Hello,

We are a hand-tool forge and want to add a small two-handed bolt cutter to our range. Fencers and maintenance fitters ask for one that fits a tool bag but does the work they now carry a much bigger cutter for.

It has to cut 7 mm mild-steel rod, which takes about 15 kN between the edges on our bench, and 4.8 mm hard wire and chain. Nobody should need more than 300 N on each handle, with the hands towards the handle ends. An overload of one and a half times the rated cut must do no damage.

Closed, it has to go into a bag pocket 360 mm long, 120 mm wide and 35 mm deep. It should weigh no more than 0.9 kg. Users wear gloves, so leave at least 25 mm between the grips when the handles are fully together. It will be used outdoors in the damp and oiled now and then. In the shop it hangs from a 5 mm hook.

Edges wear. The owner must be able to take up at least 0.3 mm at the tips with ordinary spanners.

We plan 30,000 a year, and each one should cost us no more than 12 euros to make, packing aside. Two limits on our side: our furnaces harden a piece whole and only once, so a second, local hardening is out, and we have no welding station.

Please send us a design that we can tool up for.

Regards,
Purchasing and Product Planning

# The design

**What 15 kN asks of a short tool**

The bag pocket allows 360 mm. With jaws and joints in front, the handles put a hand about 213 mm behind their hinge. The hand force is the hard target, so I start there and work back from the rod.

I let each jaw turn 11.7 degrees, which opens the tips about 13 mm. That is more than a 7 mm rod needs to enter, but it lets the rod sit deep, about 19 mm ahead of the jaw bolts. If the tips opened only 10 mm, the rod would sit about 24 mm out and ask for roughly a quarter more force. With about 4.5 mm of rod left, the 15 kN acts 17 mm from each jaw bolt: 255 Nm. The jaw's tail is 54.5 mm long, so each tail must be pushed outwards with 255/0.0545 = 4.7 kN.

**Spreading the tails**

A toggle does this well, because its gain rises as it straightens. Its arms are 20.8 and 20.3 mm, with the knee at pivot B. It goes from 45 degrees when open to 135 when the edges meet. At the rated cut the tails spread 16.6 mm per radian at the knee, so the knee needs 4.7 kN x 16.6 mm = 78 Nm.

The simple layout makes one handle the toggle arm. That costs 78/0.213 = 366 N, before friction. Longer handles could bring it down to 225 N, but they would need another 135 mm, and the tool would be near 490 mm. So I put a separate lever between the handles and the toggle. The handle hinges at C and pushes the lever's foot at D, 27.7 mm from C but about 38 mm from B, so the lever turns more slowly than the handle.

Plain pivots at B, C and D would form a rigid triangle, so something must slide. An extra link would do it, with one more bolt and nut. A slot in the foot, with a roller on bolt D, is shorter and saves them. I lean the slot about 16 degrees off the line to B. At the rated cut the lever then turns 0.62 times as fast as the handle; a slot aimed at B would give 0.69. The handle needs 78 x 0.62 = 48 Nm, or about 225 N at 213 mm. Handles 25 mm shorter would ask for nearly 260 N, and with the friction of dry joints about 320 N, so I use nearly all of the pocket's length.

**Jaws that are hardened once**

Both jaws are one forging in 42CrMo4, the second turned over, which saves a die. A hard edge on a softer body would need a second hardening, which is ruled out, so the jaw is 56 HRC right through. It is milled soft, and the bevels are ground after hardening to 72 degrees included, with a 0.3 mm land. Behind the bolt the edge side is in tension. The tail force gives 195 Nm at the hollow there, and a section of about 7 x 20 mm, less its shallow pockets, bears about 430 MPa in plain bending. The hollow has an 8 mm radius to keep the local peak down.

Two straps hold the jaw bolts together. They carry the cut plus the tail force, 19.7 kN. Each is 4 mm C45, 19 mm wide with a 9.5 mm hole: 9.8 kN over 38 mm² is 260 MPa. They are pierced and blanked from strip, then hardened. The jaw bolts have 9.4 mm plain shoulders in double shear.

The straps alone would let one jaw run ahead of the other. Teeth cut on the jaws would cure that, but on 60,000 jaws a year the cost aim decides for a bought 6.5 mm roller in facing round notches. It acts as a single tooth, and the straps shut it in.

**Heads, lever and handles**

The long head is a C45 forging with one fork for A, B and C: 14 mm over the cheeks with a 7.3 mm gap, so one straight cut serves three joints. The short head, also C45, has a 7 mm tongue for the hinge and a milled window for the lever's foot. Both are drop forged, milled, hardened and painted.

The lever has to curve round the hinge when shut, which leaves a throat only about 7.5 mm wide with 50 Nm in it. At 7 mm thick that would bear some 770 MPa. I run the 14 mm boss of the jaw fork down along the throat, which brings it nearer 500, and forge it in 42CrMo4.

The roller at D carries 2.1 kN. As a full line contact, 8 mm in diameter and 7 mm long, that is about 1,700 MPa, so it is case-hardened 16MnCr5. It is cupped and pierced from wire, as a chain's roller is.

Solid 16 mm handle bars would weigh 286 g each; 16 x 2 tube weighs 125 g. Two solid bars would take the tool to nearly 1.2 kg, so tube it is. With no welding, each tube has a flattened end that is pushed over a tang on its head, crimped and staked. The grips are a polypropylene core with a soft second shot, pressed on a knurl and the same on both handles. A 6 mm hole in the tail takes the hook.

**Stops and worn edges**

The edges meet with the handles 14 degrees apart. Four degrees later a hook on the lever's foot lands on a horn on the long head. Those degrees take up joint play; after that the hook spares the edges. Open, the roller reaches the end of its slot.

For wear, the bolt at B has its journal 0.4 mm off centre and a hexagon neck in a hexagon seat. The owner slackens the nut, pushes the neck out, turns it to another of six settings and tightens again. The cutting force can't turn it.

All bolts are cold headed. On the jaw and link bolts the nut draws its washer against a shoulder; on the eccentric it clamps the rear cheek against the journal. Either way a tight nut leaves the joint free. Toothed washers under the jaw bolt heads spring the straps onto the jaws. Nuts, washers and the centre roller are bought.

**Putting it together**

1. Push the tubes on their painted heads, crimp and stake.
2. Lay the greased roller in the lever's slot, slide the foot into the short head and fit bolt D.
3. Build the jaws, centre roller and straps as one unit.
4. Slide the short handle and lever into the long head's fork; fit C and the eccentric bolt.
5. Add the jaw unit with bolts A and E.
6. Press on the grips, set the edges, oil the joints and make a test cut.

**Check against the brief**

- 7 mm rod: enters and seats; the forces are worked for 15 kN. Test cut to follow.
- 4.8 mm hard wire and chain: to be tested.
- Hand force of 300 N: 48/0.213 = 225 N before friction. I estimate that friction adds a tenth to a quarter, so about 250 N well oiled and 280 N dry. Not shown yet: dry, that leaves only 20 N, so the friction has to be worked out joint by joint and the force tested, dry too. A hand at the middle of the grip needs about 250 N before friction, and so up to 315 N with it.
- Overload of 1.5 times: to be tested. Plain bending in the jaw rises to about 650 MPa, and in the lever's throat to about 750 MPa, for which the lever's hardness must be set. The peak at the jaw's roller notch, beside the bolt where the moment is greatest, has still to be worked out.
- Closed size: met, at 352 x 115 x 30 mm in a pocket of 360 x 120 x 35 mm.
- Mass: met, about 0.85 kg of the 0.9 kg allowed.
- Glove room: met. The front ends of the grips are the closest place, with 44 mm as the edges meet and about 34 mm when the hook lands; gloves need 25 mm.
- Wear: the eccentric gives about 0.5 mm at the tips by estimate, where 0.3 mm is wanted. But the jaws' unbevelled heels meet together with the edges and would hold worn tips apart, so as drawn this need is missed. The owner has only spanners, so each jaw must leave the works with its heel ground about 0.3 mm back; then to be confirmed on first articles.
- Hook: met, 6 mm hole for a 5 mm hook.
- Damp: to be tested. The heads and tubes are painted, but the blackened pieces depend on oil.
- 12 euros: not costed; every piece and the assembly must be priced at 30,000 a year before tooling. One jaw, tube and grip for both sides, tube handles, blanked straps and the bought roller serve it.
- One hardening, no welding: met.

Weak spots: a jaw this hard will break rather than bend if it is forced far beyond its rating, for instance on a hardened shackle. Before release a tougher piece must be made to bend before a jaw breaks, yet only above 1.5 times the rated cut, and samples forced to failure on thick and on thin hard pieces must prove it, since the toggle loads the jaws hardest near closing. Which piece, and how strong, has still to be worked out against the jaws' breaking load over the whole bite. Until then this need is missed: the model has no such piece. The slot under the roller is heavily pressed and needs an endurance test. Nothing opens the handles but the hands.

design.py (build123d, millimetres) builds the pieces and their assembly, and ends with product, the parts list, where each made piece names the folder of its shop programs. Its other words: bodies: what moves as one, the first standing still; joins: how the copies of a body hold; joints: a tree, each at 0 in the pose drawn; stops: copies that meet at the end of a range; loops: pins that close a linkage; order: each copy with the way it comes from, and how far; show: about six seconds of the product at work; stands: false if it is held, hung or bolted down; set: formed after fitting; along: threaded on before the wire is fixed; yearly: how many are made in a year; spec: the ratings, loads, sizes and flows of such a product.

FILE: design.py
"""Bolt cutter, 350 mm class, with an extra lever between the handles and the jaws."""

from functools import cache
from math import acos, atan2, cos, degrees, pi, radians, tan

from build123d import *


# Every piece lies in its XY plane. An outline is a list of arcs (x, y, radius), anticlockwise,
# joined by tangents; a negative radius is a hollow.

# Pivots: A long head to upper jaw, B long head to lever, C the handles' hinge, D short head to lever, E lever to lower jaw.

# Forgings and forks
DRAFT, POCKET_DRAFT, FORGED_EDGE = 5, 35, 1
BLADE_T, FORK_T, FORK_GAP = 7, 14, 7.3  # thicknesses
LINK_HOLE, JAW_HOLE, PLAY = 6, 9.5, 0.1
FORGE_STOCK = 1.1

# Jaw: origin on its bolt, X along the cutting edge. A roller in facing notches keeps the two in step
JAW_PITCH, EDGE_LAND = 33.5, 0.3
EDGE_Y = -JAW_PITCH / 2
BEVEL_ANGLE, BEVEL_FROM, BEVEL_TO = 36, 6, 36
TAIL, TAIL_R = (-54.5, 2.2), 5.5
ROLLER_D, ROLLER_L, NOTCH_D, NOTCH = 6.5, 6.5, 6.6, (-1, -JAW_PITCH / 2)
JAW_NECK = (-13, -18.6, -8)  # a wide hollow under the straps, where the cut pulls hardest
JAW = [(*TAIL, TAIL_R), JAW_NECK, (-3.5, -12.6, 3.2), (5, -12.7, 5), (29.7, -14.5, 3.2), (-2, -25.2, 36)]
JAW_EDGE_R, TIP_X, TIP_LEAN = 2.6, 31.2, 8
JAW_POCKETS = [[(-44, 0, 1.5), (-14.5, -5, 1.5), (-14.5, 5.5, 1.5), (-44, 3, 1.5)], [(13, -5, 1.5), (20.5, -5, 1.5), (20.5, -4, 1.5), (13, 2, 1.5)]]
JAW_POCKET_DEPTH = 0.8

# Strap: its holes stand closer than the jaws' by both plays, so that the edges meet with the bolts bearing as in a cut
STRAP_T, BOLT_PITCH, STRAP_PITCH = 4, JAW_PITCH - PLAY, JAW_PITCH - 2 * PLAY
STRAP_END = [(9.5, 23.7, 1.5), (0, 27, 25), (-9.5, 23.7, 1.5)]  # corners and their radii
STRAP = STRAP_END + [(-x, -y, r) for x, y, r in STRAP_END]

# Heads: origin on the shoulder that the tube meets, X along the tube
TANG_L, TANG_T, NOSE_W, NOSE_ANGLE = 31, 7, 12, 20  # the tang fills the tube's flat end and bears on its edges
PIVOT_A, PIVOT_B, PIVOT_C = (66, 3.8), (59.8, -16.4), (50.8, -27.7)
LONG_HEAD = [(1.8, -8.7, 1.8), (5, -8.7, 1.8), (9, -13, -3), (14, -17.5, -7.5), (25, -16.6, 2.7), (35, -18, -7), (42, -15.6, -6.5),
             (*PIVOT_C, 5.5), (59, -25.2, -2.7), (*PIVOT_B, 6), (71.6, -8.7, -7), (*PIVOT_A, 6.5), (30, 259.1, -250), (1.8, 8.7, 1.8)]
PANEL, PANEL_T = [(9, -25, 3), (39, -25, 3), (49.5, 1.5, 3), (9, 1.5, 3)], 9
FORK_DEPTH = 7.2  # from the line A-C to the fork's floor
HINGE, PIVOT_D = (50.5, 4.6), (22.8, 4.6)
SHORT_HEAD = [(1.8, -8.7, 1.8), (28, -107.5, -100), (33.5, -4, 3), (45.3, -0.6, 1.8), (49.5, -2.9, -2), (*HINGE, 5.4), (9, 13, -3), (5, 8.7, 1.8), (1.8, 8.7, 1.8)]
TONGUE_R = 5.8  # both faces are milled down round the hinge, to enter the fork
TONGUE_ROOT = 0.5
TONGUE = [(*centre, TONGUE_R) for centre in (HINGE, (56, -6), (64, 6), (56, 14))]
FACET_Y, FACET_ANGLE, FACET_TURN = -1.8, 12, 3.5
WINDOW_FROM, WINDOW_R, WINDOW_Y = 4.8, 3, 11
WINDOW_END = [(41.5, WINDOW_Y), (44.8, 6), (45.5, 3), (45.5, -0.8), (70, -WINDOW_Y)]

# Lever: origin on pivot B, X toward pivot E. A greased roller on bolt D drives it in a slot, which leans so as to slow it during the bite
TOGGLE, FOOT_ANGLE, DRIVE_D = 20.3, -90.4, 8
SLOT_ANGLE, SLOT_IN, SLOT_OUT, SLOT_W = -106, 12.1, 2.5, DRIVE_D + PLAY  # its inner end is the open stop
LEVER = [(0, 0, 5.5), (5.5, -13.7, -8), (7.7, -18.6, -4.6), (2.4, -29, 6.8), (-8.6, -28.6, -3), (-10.1, -34.6, 2.3), (-15.2, -44, -7), (0.2, -43.4, 6.5),
         (9, -33.7, 6), (TOGGLE, 0, 6), (9.4, 13.6, -11)]
BOSS, BOSS_DRAFT = [(22, 3, 13.5), (8.9, -13.2, -5.5), (19, -19.4, 5.5)], 20
BOSS_ROOT = 1
LEVER_FORK_ANGLE, LEVER_FORK_DEPTH = 35, 6.2

# Tube: the flat end keeps the girth of the round
TUBE_D, TUBE_L, FLAT_L, TAPER_L = 16, 181, 28, 18
TUBE_WALL, TUBE_CHAMFER = 2, 0.5
KNURL_FROM, KNURL_TO = -167, -142  # a diamond knurl bites into the grip's five ribs behind the pad
FLAT_T = TANG_T + 2 * TUBE_WALL
FLAT_W = FLAT_T + pi * (TUBE_D - FLAT_T) / 2
DENTS, DENT_R, DENT_DEPTH = (-10, -20), 3, 1.3  # staked into the back of the tang

# Grip: a hard core and a soft second shot. Its origin lies on the tube's axis, GRIP_BACK behind the head's
GRIP_BACK = 25
BORE_L = TUBE_L - GRIP_BACK
# Rows of x, inner y, outer y, half thickness
GRIP = [(-174.2, -9.3, -5.5, 1.8), (-173, -9.5, -0.5, 3.8), (-170.5, -9.8, 4.2, 5.8), (-167, -10, 7.8, 7.6), (-162, -10.4, 11, 9.4), (-155, -10.7, 12.7, 10.5),
        (-145, -11, 12.8, 11), (-130, -11.2, 12.4, 11), (-115, -11, 11.9, 11), (-100, -11, 11.4, 11), (-88, -11, 11.3, 11), (-78, -11, 11.7, 11),
        (-71, -11, 13.2, 11.2), (-64.5, -11, 15.5, 11.5), (-58, -10.8, 18, 11.8), (-52, -10.5, 20.5, 12)]
MOUTH = [(-180, -15, 2), (-70, -13, 2), (-63, -7.5, 4), (-38.5, -5, -20), (-55.3, 8.7, 1.5), (-73, 19, 2), (-180, 19, 2)]
HARD_FACE = [(-157.5, -15, 2), (-111.5, -15, 2), (-102.5, -5.3, -3.5), (-76, -3, -1.2), (-77, -15, 2), (-50, -15, 2), (-50, 15.5, 2), (-68.5, 9, -3),
             (-106, 3, 3), (-116, -0.8, -3), (-156.5, -6.3, 2.5)]
SPINE_GROOVE = [(-175, -12), (-167, 2.5), (-160, 8.6), (-69.5, 8.4), (-60, 16)]
PAD_GROOVE = [(-105, -13), (-102, -5), (-81.3, -5), (-82, -13)]
SOFT_T, GROOVE_W, GROOVE_DEPTH, MOULD_DRAFT = 1.2, 1, 0.4, 2
HANG, HANG_D = (-164.5, -4), 6
BORE_D, BORE_DRAFT, RIB_D, RIBS = TUBE_D - 0.1, 0.55, 2.4, 5  # the bore has draft; its ribs have none, and they grip the tube
CAP_T, SLEEVE_Y, FIN_T = 2.5, 11, 4
FIN = [(*HANG, 4.5), (-159, -5.5, 2), (-159, 4, 2)]
FEED_W, FEED_Y, PAD_WINDOW = 4, -9.3, (-112, -72, -6.3)  # the channel and window that feed the pad
CORE_FEED, COVER_FEED = -BORE_L - CAP_T - 1, -82
SOFT_RIB_W, SQUEEZE, LEAD_IN = 3, 0.4, 6  # the feed strip stands into the bore and takes up the scatter of the fit

# Bolts: the joints turn on a plain shoulder, which sets their side play. Each nut draws its washer tight against that shoulder: M5 2.5 Nm, M8 10 Nm
TOOTHED_OD, TOOTHED_ID, TOOTHED_T, TEETH = 17, 9.8, 0.9, 24  # drawn flat
TOOTHED_ROOM = 1.1  # its twisted teeth, 1.4 high when free, fill this and spring the straps onto the jaws
STRAP_Z = (BLADE_T + PLAY) / 2
STRAP_FACE = STRAP_Z + STRAP_T
LINK_BOLT = dict(flats=8, head=3.5, shank=LINK_HOLE - PLAY, shoulder=FORK_T, thread=5, length=23)
JAW_BOLT = dict(flats=14, head=3.5, shank=JAW_HOLE - PLAY, shoulder=2 * STRAP_FACE + TOOTHED_ROOM, thread=8, length=26.5)
CAM_SEAT, CAM_PILOT_HOLE, CAM_THROW = 7, 5.1, 0.4  # the eccentric's hexagon seat locks it at one of six settings
CHEEK_T = (FORK_T - FORK_GAP) / 2
BOLT_POINT, PITCH = 0.6, {5: 0.8, 8: 1.25}
WASHER_M5, WASHER_M8 = (5.3, 10, 1), (8.4, 16, 1.6)  # ISO 7089
NUT_M5, NUT_M8 = (5, 8, 4.7, 6.2), (8, 13, 5.5, 8)  # ISO 7040 and DIN 985

# Pose and travel of the handles. The edges meet at SHUT; 4 degrees more take up the play of pivots A, B and E, and land the lever's hook on the horn
LEAN, SPREAD, SHUT, OPEN, HEIGHT = 4.3, 90.3, -75.9, 63, 249.3


def polar(length, angle):
    return Vector(length, 0).rotate(Axis.Z, angle)


def heading(vector):
    return degrees(atan2(vector.Y, vector.X))


def tangents(arcs):
    """For each arc of an outline: its start, middle and end."""
    normals = []
    for (x, y, r), (u, v, s) in zip(arcs, arcs[1:] + arcs[:1]):
        step = Vector(u - x, v - y)
        normals.append(heading(step) - degrees(acos((r - s) / step.length)))
    points = []
    for (x, y, r), start, end in zip(arcs, normals[-1:] + normals, normals):
        sweep = (end - start) % 360 if r > 0 else -((start - end) % 360)
        points.append([Vector(x, y) + polar(r, start + sweep * part) for part in (0, 0.5, 1)])
    return points


def outline(arcs):
    points = tangents(arcs)
    with BuildSketch() as sketch:
        with BuildLine():
            for arc, following in zip(points, points[1:] + points[:1]):
                ThreePointArc(*arc)
                Line(arc[2], following[0])
        make_face()
    return sketch.sketch


def drafted(arcs, height, draft, edge=0):
    """An outline raised from the parting plane, with draft and a rounded top edge."""
    with BuildPart() as body:
        extrude(outline(arcs), height, dir=(0, 0, 1), taper=draft)
        if edge:
            fillet(body.edges().group_by(Axis.Z)[-1], edge)
    return body.part


def pocket(arcs, face_z, depth, edge, stock=0):
    """What a die sinks into the face at face_z, through the stock on it."""
    mouth = [(x, y, r + stock * tan(radians(POCKET_DRAFT))) for x, y, r in arcs]
    return drafted(mouth, depth + stock, POCKET_DRAFT, edge).mirror(Plane.XY.offset((face_z + stock) / 2))


def tang():
    """The upper half of the tang, with a tapered nose that leads the tube on."""
    r, run = 2, TANG_L + 5
    x, y = r - TANG_L, NOSE_W / 2 - r
    flare = y + run * tan(radians(NOSE_ANGLE))
    with BuildPart() as bar:
        with BuildSketch(Plane.YZ.offset(2)):
            SlotOverall(FLAT_W - 2 * TUBE_WALL, TANG_T)
        extrude(amount=-run)
        add(drafted([(x, -y, r), (x + run, -flare, r), (x + run, flare, r), (x, y, r)], TANG_T, BOSS_DRAFT), mode=Mode.INTERSECT)
    return bar.part


def dents(radius):
    """Balls about the centres of the staking punches."""
    with BuildPart() as balls, Locations(*[(x, 0, DENT_DEPTH - DENT_R - FLAT_T / 2) for x in DENTS]):
        Sphere(radius, rotation=(0, 0, 90))
    return balls.part


# Where the pivots lie, in the long head's frame
A, C = Vector(PIVOT_A), Vector(PIVOT_C)
CAM_TURN = heading(A - Vector(PIVOT_B)) + 30  # the widest setting: the others close worn edges by up to 0.35, their tips by 0.55
B = Vector(PIVOT_B) + polar(CAM_THROW, CAM_TURN)
SHORT_AT = Pos(C) * Rot(Z=SPREAD) * Pos(-Vector(HINGE))
D = (SHORT_AT * Pos(PIVOT_D)).position
LEVER_TURN = heading(D - B) - FOOT_ANGLE
E = B + polar(TOGGLE, LEVER_TURN)
AIM = heading(A - E) - 90
JAW_L, SPLAY = Vector(TAIL).length, ((A - E).length - JAW_PITCH) / 2
JAW_TURN = degrees(acos(SPLAY / JAW_L) - acos(TAIL[1] / JAW_L))
STRAP_AT = Pos((A + E) / 2 + polar((JAW_L**2 - SPLAY**2) ** 0.5, AIM)) * Rot(Z=AIM)
FOOT = polar((D - B).length, FOOT_ANGLE)
SLOT_ENDS = FOOT - polar(SLOT_IN, SLOT_ANGLE), FOOT + polar(SLOT_OUT, SLOT_ANGLE)
LONG_FORK = Pos((A + C) / 2) * Rot(Z=heading(A - C) - 90) * Pos(-FORK_DEPTH, 0)  # on the floor, X out of the fork
LEVER_FORK = Pos(TOGGLE, 0) * Rot(Z=LEVER_FORK_ANGLE) * Pos(-LEVER_FORK_DEPTH, 0)


def fork_slot(floor):
    with BuildPart() as slot:
        Box(30, 80, FORK_GAP, align=(Align.MIN, Align.CENTER, Align.CENTER))
    return floor * slot.part


def bevel(land):
    """What is taken off one face of a jaw to leave half of that land at the edge."""
    with BuildPart() as wedge:
        with BuildSketch(Plane.YZ.offset(BEVEL_FROM)):
            foot, slope = Vector(EDGE_Y, land / 2), polar(1, BEVEL_ANGLE)
            Polygon(foot - slope, foot + slope * 9, foot - slope + Vector(0, 9), align=None)
        extrude(amount=BEVEL_TO - BEVEL_FROM)
    return wedge.part


def jaw_forging():
    with BuildPart() as jaw:
        add(drafted(JAW, BLADE_T / 2 + FORGE_STOCK, DRAFT, JAW_EDGE_R))
        for arcs in JAW_POCKETS:
            add(pocket(arcs, BLADE_T / 2, JAW_POCKET_DEPTH, 1, FORGE_STOCK), mode=Mode.SUBTRACT)
        mirror(about=Plane.XY)
    return jaw.part


def make_jaw():
    with BuildPart() as jaw:
        add(jaw_forging())
        with BuildSketch():
            tip = Vector(TIP_X, EDGE_Y)
            Polygon(tip, tip + polar(40, 90 - TIP_LEAN), (-70, 20), (-70, EDGE_Y), align=None)
        extrude(amount=BLADE_T / 2, both=True, mode=Mode.INTERSECT)
        add([bevel(EDGE_LAND), bevel(EDGE_LAND).mirror(Plane.XY)], mode=Mode.SUBTRACT)
        for place, d in (((0, 0), JAW_HOLE), (TAIL, LINK_HOLE), (NOTCH, NOTCH_D)):
            with Locations(place):
                Hole(d / 2)
    return jaw.part


def make_strap():
    with BuildPart() as strap:
        with BuildSketch():
            with BuildLine():
                FilletPolyline([corner[:2] for corner in STRAP], radius=[corner[2] for corner in STRAP], close=True)
            make_face()
        extrude(amount=STRAP_T)
        with GridLocations(0, STRAP_PITCH, 1, 2):
            Hole(JAW_HOLE / 2)
    return strap.part


def long_head_forging():
    with BuildPart() as head:
        add(drafted(LONG_HEAD, FORK_T / 2, DRAFT, FORGED_EDGE))
        add(pocket(PANEL, FORK_T / 2, (FORK_T - PANEL_T) / 2, 1.2), mode=Mode.SUBTRACT)
        add(tang())
        mirror(about=Plane.XY)
        add(dents(DENT_R + TUBE_WALL), mode=Mode.SUBTRACT)
    return head.part


def make_long_head():
    with BuildPart() as head:
        add(long_head_forging())
        add(fork_slot(LONG_FORK), mode=Mode.SUBTRACT)
        with Locations(PIVOT_A, PIVOT_C):
            Hole(LINK_HOLE / 2)
        with Locations(PIVOT_B):
            Hole(CAM_PILOT_HOLE / 2)
        with BuildSketch(), Locations(PIVOT_B):
            RegularPolygon(CAM_SEAT / 2, 6, major_radius=False, rotation=CAM_TURN)
        extrude(amount=FORK_T, mode=Mode.SUBTRACT)
    return head.part


def short_head_forging():
    with BuildPart() as head:
        add(drafted(SHORT_HEAD, FORK_T / 2, DRAFT, FORGED_EDGE))
        split(bisect_by=Plane(Pos(HINGE[0] - 15, FACET_Y, FORK_T / 2) * Rot(Z=FACET_TURN) * Rot(X=FACET_ANGLE)), keep=Keep.BOTTOM)
        add(tang())
        mirror(about=Plane.XY)
        add(dents(DENT_R + TUBE_WALL), mode=Mode.SUBTRACT)
    return head.part


def make_short_head():
    with BuildPart() as head:
        add(short_head_forging())
        with BuildPart(mode=Mode.SUBTRACT) as step:
            extrude(Pos(Z=BLADE_T / 2) * outline(TONGUE), FORK_T, dir=(0, 0, 1))
            fillet(step.edges().group_by(Axis.Z)[0], TONGUE_ROOT)
            mirror(about=Plane.XY)
        for x, y in WINDOW_END:
            with BuildSketch(Plane.XZ.offset(-y)), Locations(((WINDOW_FROM + x) / 2, 0)):
                RectangleRounded(x - WINDOW_FROM, FORK_GAP, WINDOW_R)
        loft(ruled=True, mode=Mode.SUBTRACT)
        with Locations(HINGE, PIVOT_D):
            Hole(LINK_HOLE / 2)
    return head.part


def lever_forging():
    web = BLADE_T / 2 + FORGE_STOCK
    with BuildPart() as lever:
        add(drafted(LEVER, FORK_T / 2, DRAFT, FORGED_EDGE))
        with BuildPart(mode=Mode.INTERSECT):
            Box(120, 120, 2 * web)
            add(Pos(Z=web) * drafted(BOSS, FORK_T / 2, BOSS_DRAFT))
        mirror(about=Plane.XY)
    return lever.part


def make_lever():
    with BuildPart() as lever:
        add(lever_forging())
        with BuildPart(mode=Mode.INTERSECT) as milled:
            Box(120, 120, BLADE_T)
            extrude(outline(BOSS), FORK_T, both=True)
            fillet([edge for face in milled.faces() for foot in face.inner_wires() for edge in foot.edges()], BOSS_ROOT)
        add(fork_slot(LEVER_FORK), mode=Mode.SUBTRACT)
        with BuildSketch():
            SlotCenterPoint((SLOT_ENDS[0] + SLOT_ENDS[1]) / 2, SLOT_ENDS[1], SLOT_W)
        extrude(amount=FORK_T, both=True, mode=Mode.SUBTRACT)
        with Locations((0, 0), (TOGGLE, 0)):
            Hole(LINK_HOLE / 2)
    return lever.part


def tube_body(wall):
    """The tube's outside, less a wall."""
    with BuildPart() as body:
        with BuildSketch(Plane.YZ.offset(-FLAT_L)) as flat:
            SlotOverall(FLAT_W - 2 * wall, FLAT_T - 2 * wall)
        with BuildSketch(Plane.YZ.offset(-FLAT_L - TAPER_L)) as barrel:
            Circle(TUBE_D / 2 - wall)
        loft(ruled=True)
        extrude(Plane.YZ.offset(-FLAT_L) * flat.sketch_local, FLAT_L, dir=(1, 0, 0))
        extrude(Plane.YZ.offset(-TUBE_L) * barrel.sketch_local, TUBE_L - FLAT_L - TAPER_L, dir=(1, 0, 0))
        add(dents(DENT_R + wall), mode=Mode.SUBTRACT)
    return body.part


def make_tube():
    with BuildPart() as tube:
        add(tube_body(0))
        chamfer(tube.faces().sort_by(Axis.X)[0].edges(), TUBE_CHAMFER)
        add(tube_body(TUBE_WALL), mode=Mode.SUBTRACT)
    return tube.part


@cache
def grip_loft(under, highest=100):
    """The front half of the grip's shape, so far under its surface."""
    with BuildPart() as body:
        for x, inner, outer, half in GRIP:
            low, high = inner + under, min(outer - under, highest)
            with BuildSketch(Plane.YZ.offset(x)), Locations(((low + high) / 2, 0)):
                Ellipse((high - low) / 2, half - under)
                split(bisect_by=Plane.XZ, keep=Keep.BOTTOM)
        loft()
    return body.part


def feed_channel(start):
    with BuildPart() as channel:
        with BuildSketch(Plane.YZ.offset(start)), Locations((FEED_Y + 1.25, 0)):
            Rectangle(2.5, FEED_W)
        extrude(amount=-start)
    return channel.part


def bore_pin(channel_from):
    """The grip's drafted bore between its straight ribs, with the feed channel from there to the mouth."""
    with BuildPart() as pin:
        with Locations(Plane.YZ.offset(-BORE_L)):
            floor = BORE_D / 2 + PLAY
            Cone(floor, floor + BORE_L * tan(radians(BORE_DRAFT)), BORE_L, align=(Align.CENTER, Align.CENTER, Align.MIN))
        with BuildSketch(Plane.YZ.offset(-BORE_L)):
            with PolarLocations((BORE_D + RIB_D) / 2, RIBS):
                SlotCenterPoint((1, 0), (0, 0), RIB_D)
        extrude(amount=BORE_L, mode=Mode.SUBTRACT)
        add(feed_channel(channel_from))
    return pin.part


def cover_pin():
    """The bore as the second shot leaves it."""
    crest = SQUEEZE - TUBE_D / 2
    with BuildPart() as pin:
        add(bore_pin(COVER_FEED))
        with BuildSketch():
            Polygon((-BORE_L, FEED_Y), (COVER_FEED - 1, FEED_Y), (COVER_FEED - LEAD_IN, crest), (-BORE_L, crest), align=None)
        extrude(amount=SOFT_RIB_W / 2, both=True, mode=Mode.SUBTRACT)
    return pin.part


@cache
def sleeve_half():
    """The part of the core that lies under the soft cover."""
    with BuildPart() as sleeve:
        add(grip_loft(SOFT_T, SLEEVE_Y))
        split(bisect_by=Plane((-BORE_L - CAP_T, 0, 0), z_dir=Vector(1, 0, 0).rotate(Axis.Y, MOULD_DRAFT)))
        add(drafted(FIN, FIN_T / 2, MOULD_DRAFT))
        start, end, y = PAD_WINDOW
        with Locations(Pos(start, y) * Rot(X=-MOULD_DRAFT)):
            Box(end - start, 10, 30, align=(Align.MIN, Align.MAX, Align.CENTER), mode=Mode.SUBTRACT)
    return sleeve.part


def hang_hole():
    with BuildPart() as hole, Locations(HANG):
        Cone(HANG_D / 2, HANG_D / 2 + TUBE_D * tan(radians(MOULD_DRAFT)), TUBE_D, align=(Align.CENTER, Align.CENTER, Align.MIN))
    return hole.part


@cache
def core_half():
    """The front half of the hard core, before its bore."""
    with BuildPart() as core:
        add(grip_loft(0))
        add(drafted(HARD_FACE, TUBE_D, MOULD_DRAFT), mode=Mode.INTERSECT)
        add(sleeve_half())
        add(drafted(MOUTH, TUBE_D, MOULD_DRAFT), mode=Mode.INTERSECT)
        add(hang_hole(), mode=Mode.SUBTRACT)
    return core.part


@cache
def grip_half():
    """The front half of the whole grip, before its bore."""
    with BuildPart() as grip:
        add(grip_loft(0))
        add(drafted(MOUTH, TUBE_D, MOULD_DRAFT), mode=Mode.INTERSECT)
        with BuildPart(mode=Mode.SUBTRACT):
            with BuildSketch():
                for path, bend in ((SPINE_GROOVE, 8), (PAD_GROOVE, 2)):
                    with BuildLine(mode=Mode.PRIVATE) as line:
                        FilletPolyline(path, radius=bend)
                        offset(amount=GROOVE_W / 2)
                    make_face(line.edges())
            extrude(amount=TUBE_D, dir=(0, 0, 1))
            add(grip_loft(GROOVE_DEPTH), mode=Mode.SUBTRACT)
        add(hang_hole(), mode=Mode.SUBTRACT)
    return grip.part


def make_grip_core():
    with BuildPart() as core:
        add(core_half())
        add(bore_pin(CORE_FEED), mode=Mode.SUBTRACT)
        mirror(about=Plane.XY)
    return core.part


def make_grip_cover():
    with BuildPart() as cover:
        add(grip_half())
        with BuildPart(mode=Mode.SUBTRACT):
            add([drafted(HARD_FACE, TUBE_D, MOULD_DRAFT), sleeve_half()])
            add(feed_channel(CORE_FEED), mode=Mode.SUBTRACT)
        add(cover_pin(), mode=Mode.SUBTRACT)
        mirror(about=Plane.XY)
    return cover.part

def head_profile(flats, head):
    """Radius and height round a chamfered head, before its hexagon is trimmed."""
    corner, crown = flats / 2 / cos(pi / 6) + 0.1, flats * 0.45
    return [(corner, 0), (corner, head - (corner - crown) * tan(pi / 6)), (crown, head), (0, head)]


def hex_bolt(flats, head, shank_profile):
    with BuildPart() as bolt:
        with BuildSketch(Plane.XZ):
            Polygon(*shank_profile, *head_profile(flats, head), align=None)
        revolve()
        with BuildSketch():
            RegularPolygon(flats / 2, 6, major_radius=False)
        extrude(amount=30, both=True, mode=Mode.INTERSECT)
    return bolt.part

def shank_profile(shank, shoulder, thread, length, **_):
    r = thread / 2
    return [(0, -length), (r - BOLT_POINT, -length), (r, BOLT_POINT - length), (r, -shoulder), (shank / 2, -shoulder), (shank / 2, 0)]


def make_link_bolt():
    return hex_bolt(LINK_BOLT["flats"], LINK_BOLT["head"], shank_profile(**LINK_BOLT))


def make_jaw_bolt():
    return hex_bolt(JAW_BOLT["flats"], JAW_BOLT["head"], shank_profile(**JAW_BOLT))


CAM_BOLT = dict(LINK_BOLT, shank=LINK_BOLT["thread"])


def make_eccentric_bolt():
    """A hexagon neck in the front cheek, the lever's offset journal, a plain pilot in the rear cheek, which the nut clamps to the journal.

    To set it: slacken the nut, push the neck out of its seat, turn it by a flat and tighten the nut again.
    """
    with BuildPart() as bolt:
        add(hex_bolt(CAM_BOLT["flats"], CAM_BOLT["head"], shank_profile(**CAM_BOLT)))
        with BuildSketch():
            RegularPolygon((CAM_SEAT - PLAY) / 2, 6, major_radius=False)
        extrude(amount=-CHEEK_T)
        with BuildSketch(Plane.XY.offset(-CHEEK_T)), Locations((CAM_THROW, 0)):
            Circle(LINK_BOLT["shank"] / 2)
        extrude(amount=-FORK_GAP)
    return bolt.part


def make_lock_nut(thread, flats, body, height):
    with BuildPart() as nut:
        with BuildSketch():
            RegularPolygon(flats / 2, 6, major_radius=False)
        extrude(amount=body)
        with Locations((0, 0, body)):
            Cone(flats * 0.47, flats * 0.4, height - body, align=(Align.CENTER, Align.CENTER, Align.MIN))
        Hole(thread / 2)
    return nut.part


def make_washer(bore, outside, thickness):
    with BuildPart() as washer:
        with BuildSketch():
            Circle(outside / 2)
            Circle(bore / 2, mode=Mode.SUBTRACT)
        extrude(amount=thickness)
    return washer.part


def make_toothed_washer():
    with BuildPart() as washer:
        add(make_washer(TOOTHED_ID, TOOTHED_OD, TOOTHED_T))
        with PolarLocations(TOOTHED_OD / 2, TEETH):
            Box(3.6, 0.7, 3 * TOOTHED_T, mode=Mode.SUBTRACT)
    return washer.part


def make_drive_roller():
    with BuildPart() as roller:
        Cylinder(DRIVE_D / 2, BLADE_T)
        Hole(LINK_HOLE / 2)
    return roller.part


def make_centre_roller():
    with BuildPart() as roller:
        Cylinder(ROLLER_D / 2, ROLLER_L)
        chamfer(roller.edges().filter_by(GeomType.CIRCLE), 0.3)
    return roller.part


# Places in the product
LONG = Pos(Z=HEIGHT) * Rot(X=90) * Rot(Z=LEAN) * Pos(-C)
SHORT, STRAPS, FLIP = LONG * SHORT_AT, LONG * STRAP_AT, Rot(X=180)
LEVER_AT = LONG * Pos(B) * Rot(Z=LEVER_TURN)
HANDLES = [place * Pos(X=-GRIP_BACK) for place in (LONG, SHORT * FLIP)]
JAW_PIVOTS = [STRAPS * Pos(Y=side * JAW_PITCH / 2) for side in (1, -1)]
JAW_BOLTS = [STRAPS * Pos(Y=side * BOLT_PITCH / 2) for side in (1, -1)]
JAWS = [JAW_PIVOTS[0] * Rot(Z=JAW_TURN), JAW_PIVOTS[1] * FLIP * Rot(Z=JAW_TURN)]
ROLLER_AT = STRAPS * Pos(X=(Rot(Z=JAW_TURN) * Pos(NOTCH)).position.X)
LINKS = [LONG * Pos(pivot) * Rot(Z=turn) for pivot, turn in ((A, -12), (C, 35), (D, 22), (E, -10))]
CAM = LONG * Pos(PIVOT_B) * Rot(Z=CAM_TURN)

if __name__ == "__main__":
    jaw, strap, tube, core, cover = make_jaw(), make_strap(), make_tube(), make_grip_core(), make_grip_cover()
    jaw_bolt, link_bolt, toothed = make_jaw_bolt(), make_link_bolt(), make_toothed_washer()
    jaw_nut, link_nut = make_lock_nut(*NUT_M8), make_lock_nut(*NUT_M5)
    jaw_washer, link_washer = make_washer(*WASHER_M8), make_washer(*WASHER_M5)
    assembly = Compound(children=[
        LONG * make_long_head(),  # Long head-1
        SHORT * make_short_head(),  # Short head-1
        LEVER_AT * make_lever(),  # Lever-1
        LINKS[2] * make_drive_roller(),  # Drive roller-1
        *[place * jaw for place in JAWS],  # Jaw
        *[STRAPS * side * Pos(Z=STRAP_Z) * strap for side in (Pos(), FLIP)],  # Strap
        ROLLER_AT * make_centre_roller(),  # Centre roller-1
        *[place * tube for place in (LONG, SHORT)],  # Tube
        *[place * core for place in HANDLES],  # Grip core
        *[place * cover for place in HANDLES],  # Grip cover
        *[place * Pos(Z=STRAP_FACE) * toothed for place in JAW_BOLTS],  # Toothed washer
        *[place * Pos(Z=STRAP_FACE + TOOTHED_ROOM) * Rot(Z=turn) * jaw_bolt for place, turn in zip(JAW_BOLTS, (-5, -22))],  # Jaw bolt
        *[place * FLIP * Pos(Z=STRAP_FACE) * jaw_washer for place in JAW_BOLTS],  # Jaw washer
        *[place * FLIP * Pos(Z=STRAP_FACE + WASHER_M8[2]) * jaw_nut for place in JAW_BOLTS],  # Jaw nut
        *[place * Pos(Z=FORK_T / 2) * link_bolt for place in LINKS],  # Link bolt
        CAM * Pos(Z=FORK_T / 2) * make_eccentric_bolt(),  # Eccentric bolt-1
        *[place * FLIP * Pos(Z=FORK_T / 2) * link_washer for place in (*LINKS, CAM)],  # Link washer
        *[place * FLIP * Pos(Z=FORK_T / 2 + WASHER_M5[2]) * link_nut for place in (*LINKS, CAM)],  # Link nut
    ])


def point(place):
    return list(place.position)


def way(place, angle):
    """A direction in the plane of a placed piece."""
    return list(Plane(place * Rot(Z=angle)).x_dir)


def link_set(n):
    return [f"Link bolt-{n}", f"Link washer-{n}", f"Link nut-{n}"]


def handle(n):
    return [f"Tube-{n}", f"Grip core-{n}", f"Grip cover-{n}"]


def both(*names):
    return [f"{name}-{n}" for name in names for n in (1, 2)]


def put(copies, side, travel=30):
    return {"put": copies, "from": side, "travel": travel}


def bolted(bolt, n):
    return [put([bolt], FRONT), put([f"Link washer-{n}"], BACK), put([f"Link nut-{n}"], BACK)]


def hinge(name, on, moves, place):
    return {"name": name, "type": "hinge", "on": on, "moves": moves, "at": point(place), "axis": FRONT}


def thread_start(thread, shoulder, **_):
    return round(shoulder + PITCH[thread], 2)


def threads(bolt):
    return [{"male": True, "d": bolt["thread"], "pitch": PITCH[bolt["thread"]], "from": [0, 0, -thread_start(**bolt)], "to": [0, 0, -bolt["length"]]}]


FRONT, BACK = [0, -1, 0], [0, 1, 0]
BLACK, YELLOW = "blackened steel", "#f9b40f"
product = {
    "name": "Bolt cutter, 350 mm, with an extra lever",
    "yearly": 30000,
    "stands": False,
    "pieces": {
        "Long head": {"folder": "long_head", "material": "steel C45", "finish": YELLOW + " paint"},
        "Short head": {"folder": "short_head", "material": "steel C45", "finish": YELLOW + " paint"},
        "Lever": {"folder": "lever", "material": "alloy steel 42CrMo4", "finish": BLACK},
        "Drive roller": {"folder": "drive_roller", "material": "case-hardening steel 16MnCr5", "finish": BLACK},
        "Jaw": {"folder": "jaw", "material": "alloy steel 42CrMo4", "finish": BLACK},
        "Strap": {"folder": "strap", "material": "steel C45", "finish": BLACK},
        "Tube": {"folder": "tube", "material": "structural steel S355", "finish": YELLOW + " paint", "set": True},
        "Grip core": {"folder": "grip_core", "material": "PP", "finish": YELLOW + " plastic"},
        "Grip cover": {"folder": "grip_cover", "material": "TPE", "finish": "black rubber"},
        "Jaw bolt": {"folder": "jaw_bolt", "material": "bolt steel 23MnB4", "finish": BLACK, "threads": threads(JAW_BOLT)},
        "Link bolt": {"folder": "link_bolt", "material": "bolt steel 23MnB4", "finish": BLACK, "threads": threads(LINK_BOLT)},
        "Eccentric bolt": {"folder": "eccentric_bolt", "material": "bolt steel 23MnB4", "finish": BLACK, "threads": threads(CAM_BOLT)},
        "Centre roller": {"bought": "hardened cylindrical roller 6.5 x 6.5, DIN 5402", "material": "bearing steel 100Cr6", "finish": "steel"},
        "Toothed washer": {"bought": "external tooth lock washer 3/8 in, ASME B18.21.1", "material": "spring steel", "finish": BLACK},
        "Jaw washer": {"bought": "ISO7089 M8", "finish": BLACK},
        "Jaw nut": {"bought": "DIN 985 M8 hexagon lock nut", "material": "steel", "finish": BLACK,
                    "threads": [{"male": False, "d": NUT_M8[0], "pitch": PITCH[NUT_M8[0]], "from": [0, 0, 0], "to": [0, 0, NUT_M8[2]]}]},
        "Link washer": {"bought": "ISO7089 M5", "finish": BLACK},
        "Link nut": {"bought": "ISO7040 M5", "finish": BLACK},
    },
    "bodies": {
        "long handle": ["Long head-1", *handle(1), *link_set(1), *link_set(2), "Eccentric bolt-1", "Link washer-5", "Link nut-5"],
        "short handle": ["Short head-1", *handle(2), *link_set(3), "Drive roller-1"],  # the roller turns freely on its bolt
        "lever": ["Lever-1", *link_set(4)],
        "upper jaw": ["Jaw-1", "Centre roller-1"],  # the roller lies free in both jaws' notches
        "straps": both("Strap", "Toothed washer", "Jaw bolt", "Jaw washer", "Jaw nut"),
        "lower jaw": ["Jaw-2"],
    },
    "joins": [
        *[["Tube-1", "Long head-1", how] for how in ("crimp", "stake")],  # a die closes the flat end on the tang and sinks the dents
        *[["Tube-2", "Short head-1", how] for how in ("crimp", "stake")],
        *[[f"Grip core-{n}", f"Tube-{n}", "press"] for n in (1, 2)],  # on the tube's knurl
        *[[f"Grip cover-{n}", f"Grip core-{n}", "overmould"] for n in (1, 2)],
    ],
    "joints": [
        dict(hinge("handles", "long handle", "short handle", LINKS[1]), range=[SHUT, OPEN], holds_by="hand"),
        hinge("lever", "long handle", "lever", LEVER_AT),  # the loops set the travel of this hinge and of those below
        hinge("upper tail", "long handle", "upper jaw", LINKS[0]),
        hinge("upper jaw", "upper jaw", "straps", JAW_PIVOTS[0]),
        hinge("lower jaw", "straps", "lower jaw", JAW_PIVOTS[1]),
    ],
    "loops": [
        {"between": ["lever", "short handle"], "type": "slot", "at": point(LINKS[2]), "axis": FRONT, "along": way(LEVER_AT, SLOT_ANGLE)},
        {"between": ["lever", "lower jaw"], "at": point(LINKS[3]), "axis": FRONT},
        {"between": ["lower jaw", "upper jaw"], "type": "slot", "at": point(ROLLER_AT), "axis": FRONT, "along": way(STRAPS, 90)},  # the roller in its round notch
    ],
    "stops": [
        {"joint": "handles", "at": SHUT, "between": ["Jaw-1", "Jaw-2"]},
        {"joint": "handles", "at": OPEN, "between": ["Drive roller-1", "Lever-1"]},
    ],
    "order": [
        {"group": "long handle", "steps": [{"put": ["Long head-1"]}, put(["Tube-1"], way(LONG, 180), 35)]},
        {"group": "lever", "steps": [{"put": ["Lever-1"]}, put(["Drive roller-1"], FRONT)]},
        {"group": "short handle", "steps": [
            {"put": ["Short head-1"]}, put(["Tube-2"], way(SHORT, 180), 35),
            put(["@lever"], way(SHORT, -80), 50), *bolted("Link bolt-3", 3)]},
        {"group": "cutting head", "steps": [
            {"put": ["Strap-2"]}, put(["Jaw-1"], FRONT), put(["Jaw-2"], FRONT), put(["Centre roller-1"], FRONT), put(["Strap-1"], FRONT),
            put(both("Toothed washer"), FRONT), put(both("Jaw bolt"), FRONT), put(both("Jaw washer"), BACK), put(both("Jaw nut"), BACK)]},
        *[{"group": f"grip {n}", "steps": [{"put": [f"Grip core-{n}"]}, put([f"Grip cover-{n}"], FRONT)]} for n in (1, 2)],  # the cover is moulded on
        {"put": ["@long handle"]},
        put(["@short handle"], way(LONG, -30), 50), *bolted("Link bolt-2", 2), *bolted("Eccentric bolt-1", 5),
        put(["@cutting head"], way(STRAPS, 0)), *bolted("Link bolt-1", 1), *bolted("Link bolt-4", 4),
        put(["@grip 1"], way(LONG, 180), 110), put(["@grip 2"], way(SHORT, 180), 110),
    ],
    "spec": {
        "grams": 850,
        # 15 kN on a 7 mm rod that lies 17 mm from the bolts. Both jaws turn against it, so the one hinge carries twice its moment
        "work": [{"drive": "handles", "by": "arm", "out": "lower jaw", "travel": 11.5, "newtons": 2 * 15000 * 17}],
        "loads": [{"joint": "handles", "newtons": 300}],
    },
    "show": [
        {"move": {"handles": OPEN}, "seconds": 1},
        {"move": {"handles": SHUT}, "seconds": 2.5},
        {"move": {"handles": 0}, "seconds": 1.2},
        {"move": {"handles": SHUT}, "seconds": 1.3},
        {"move": {"handles": 0}, "seconds": 1},
    ],
}
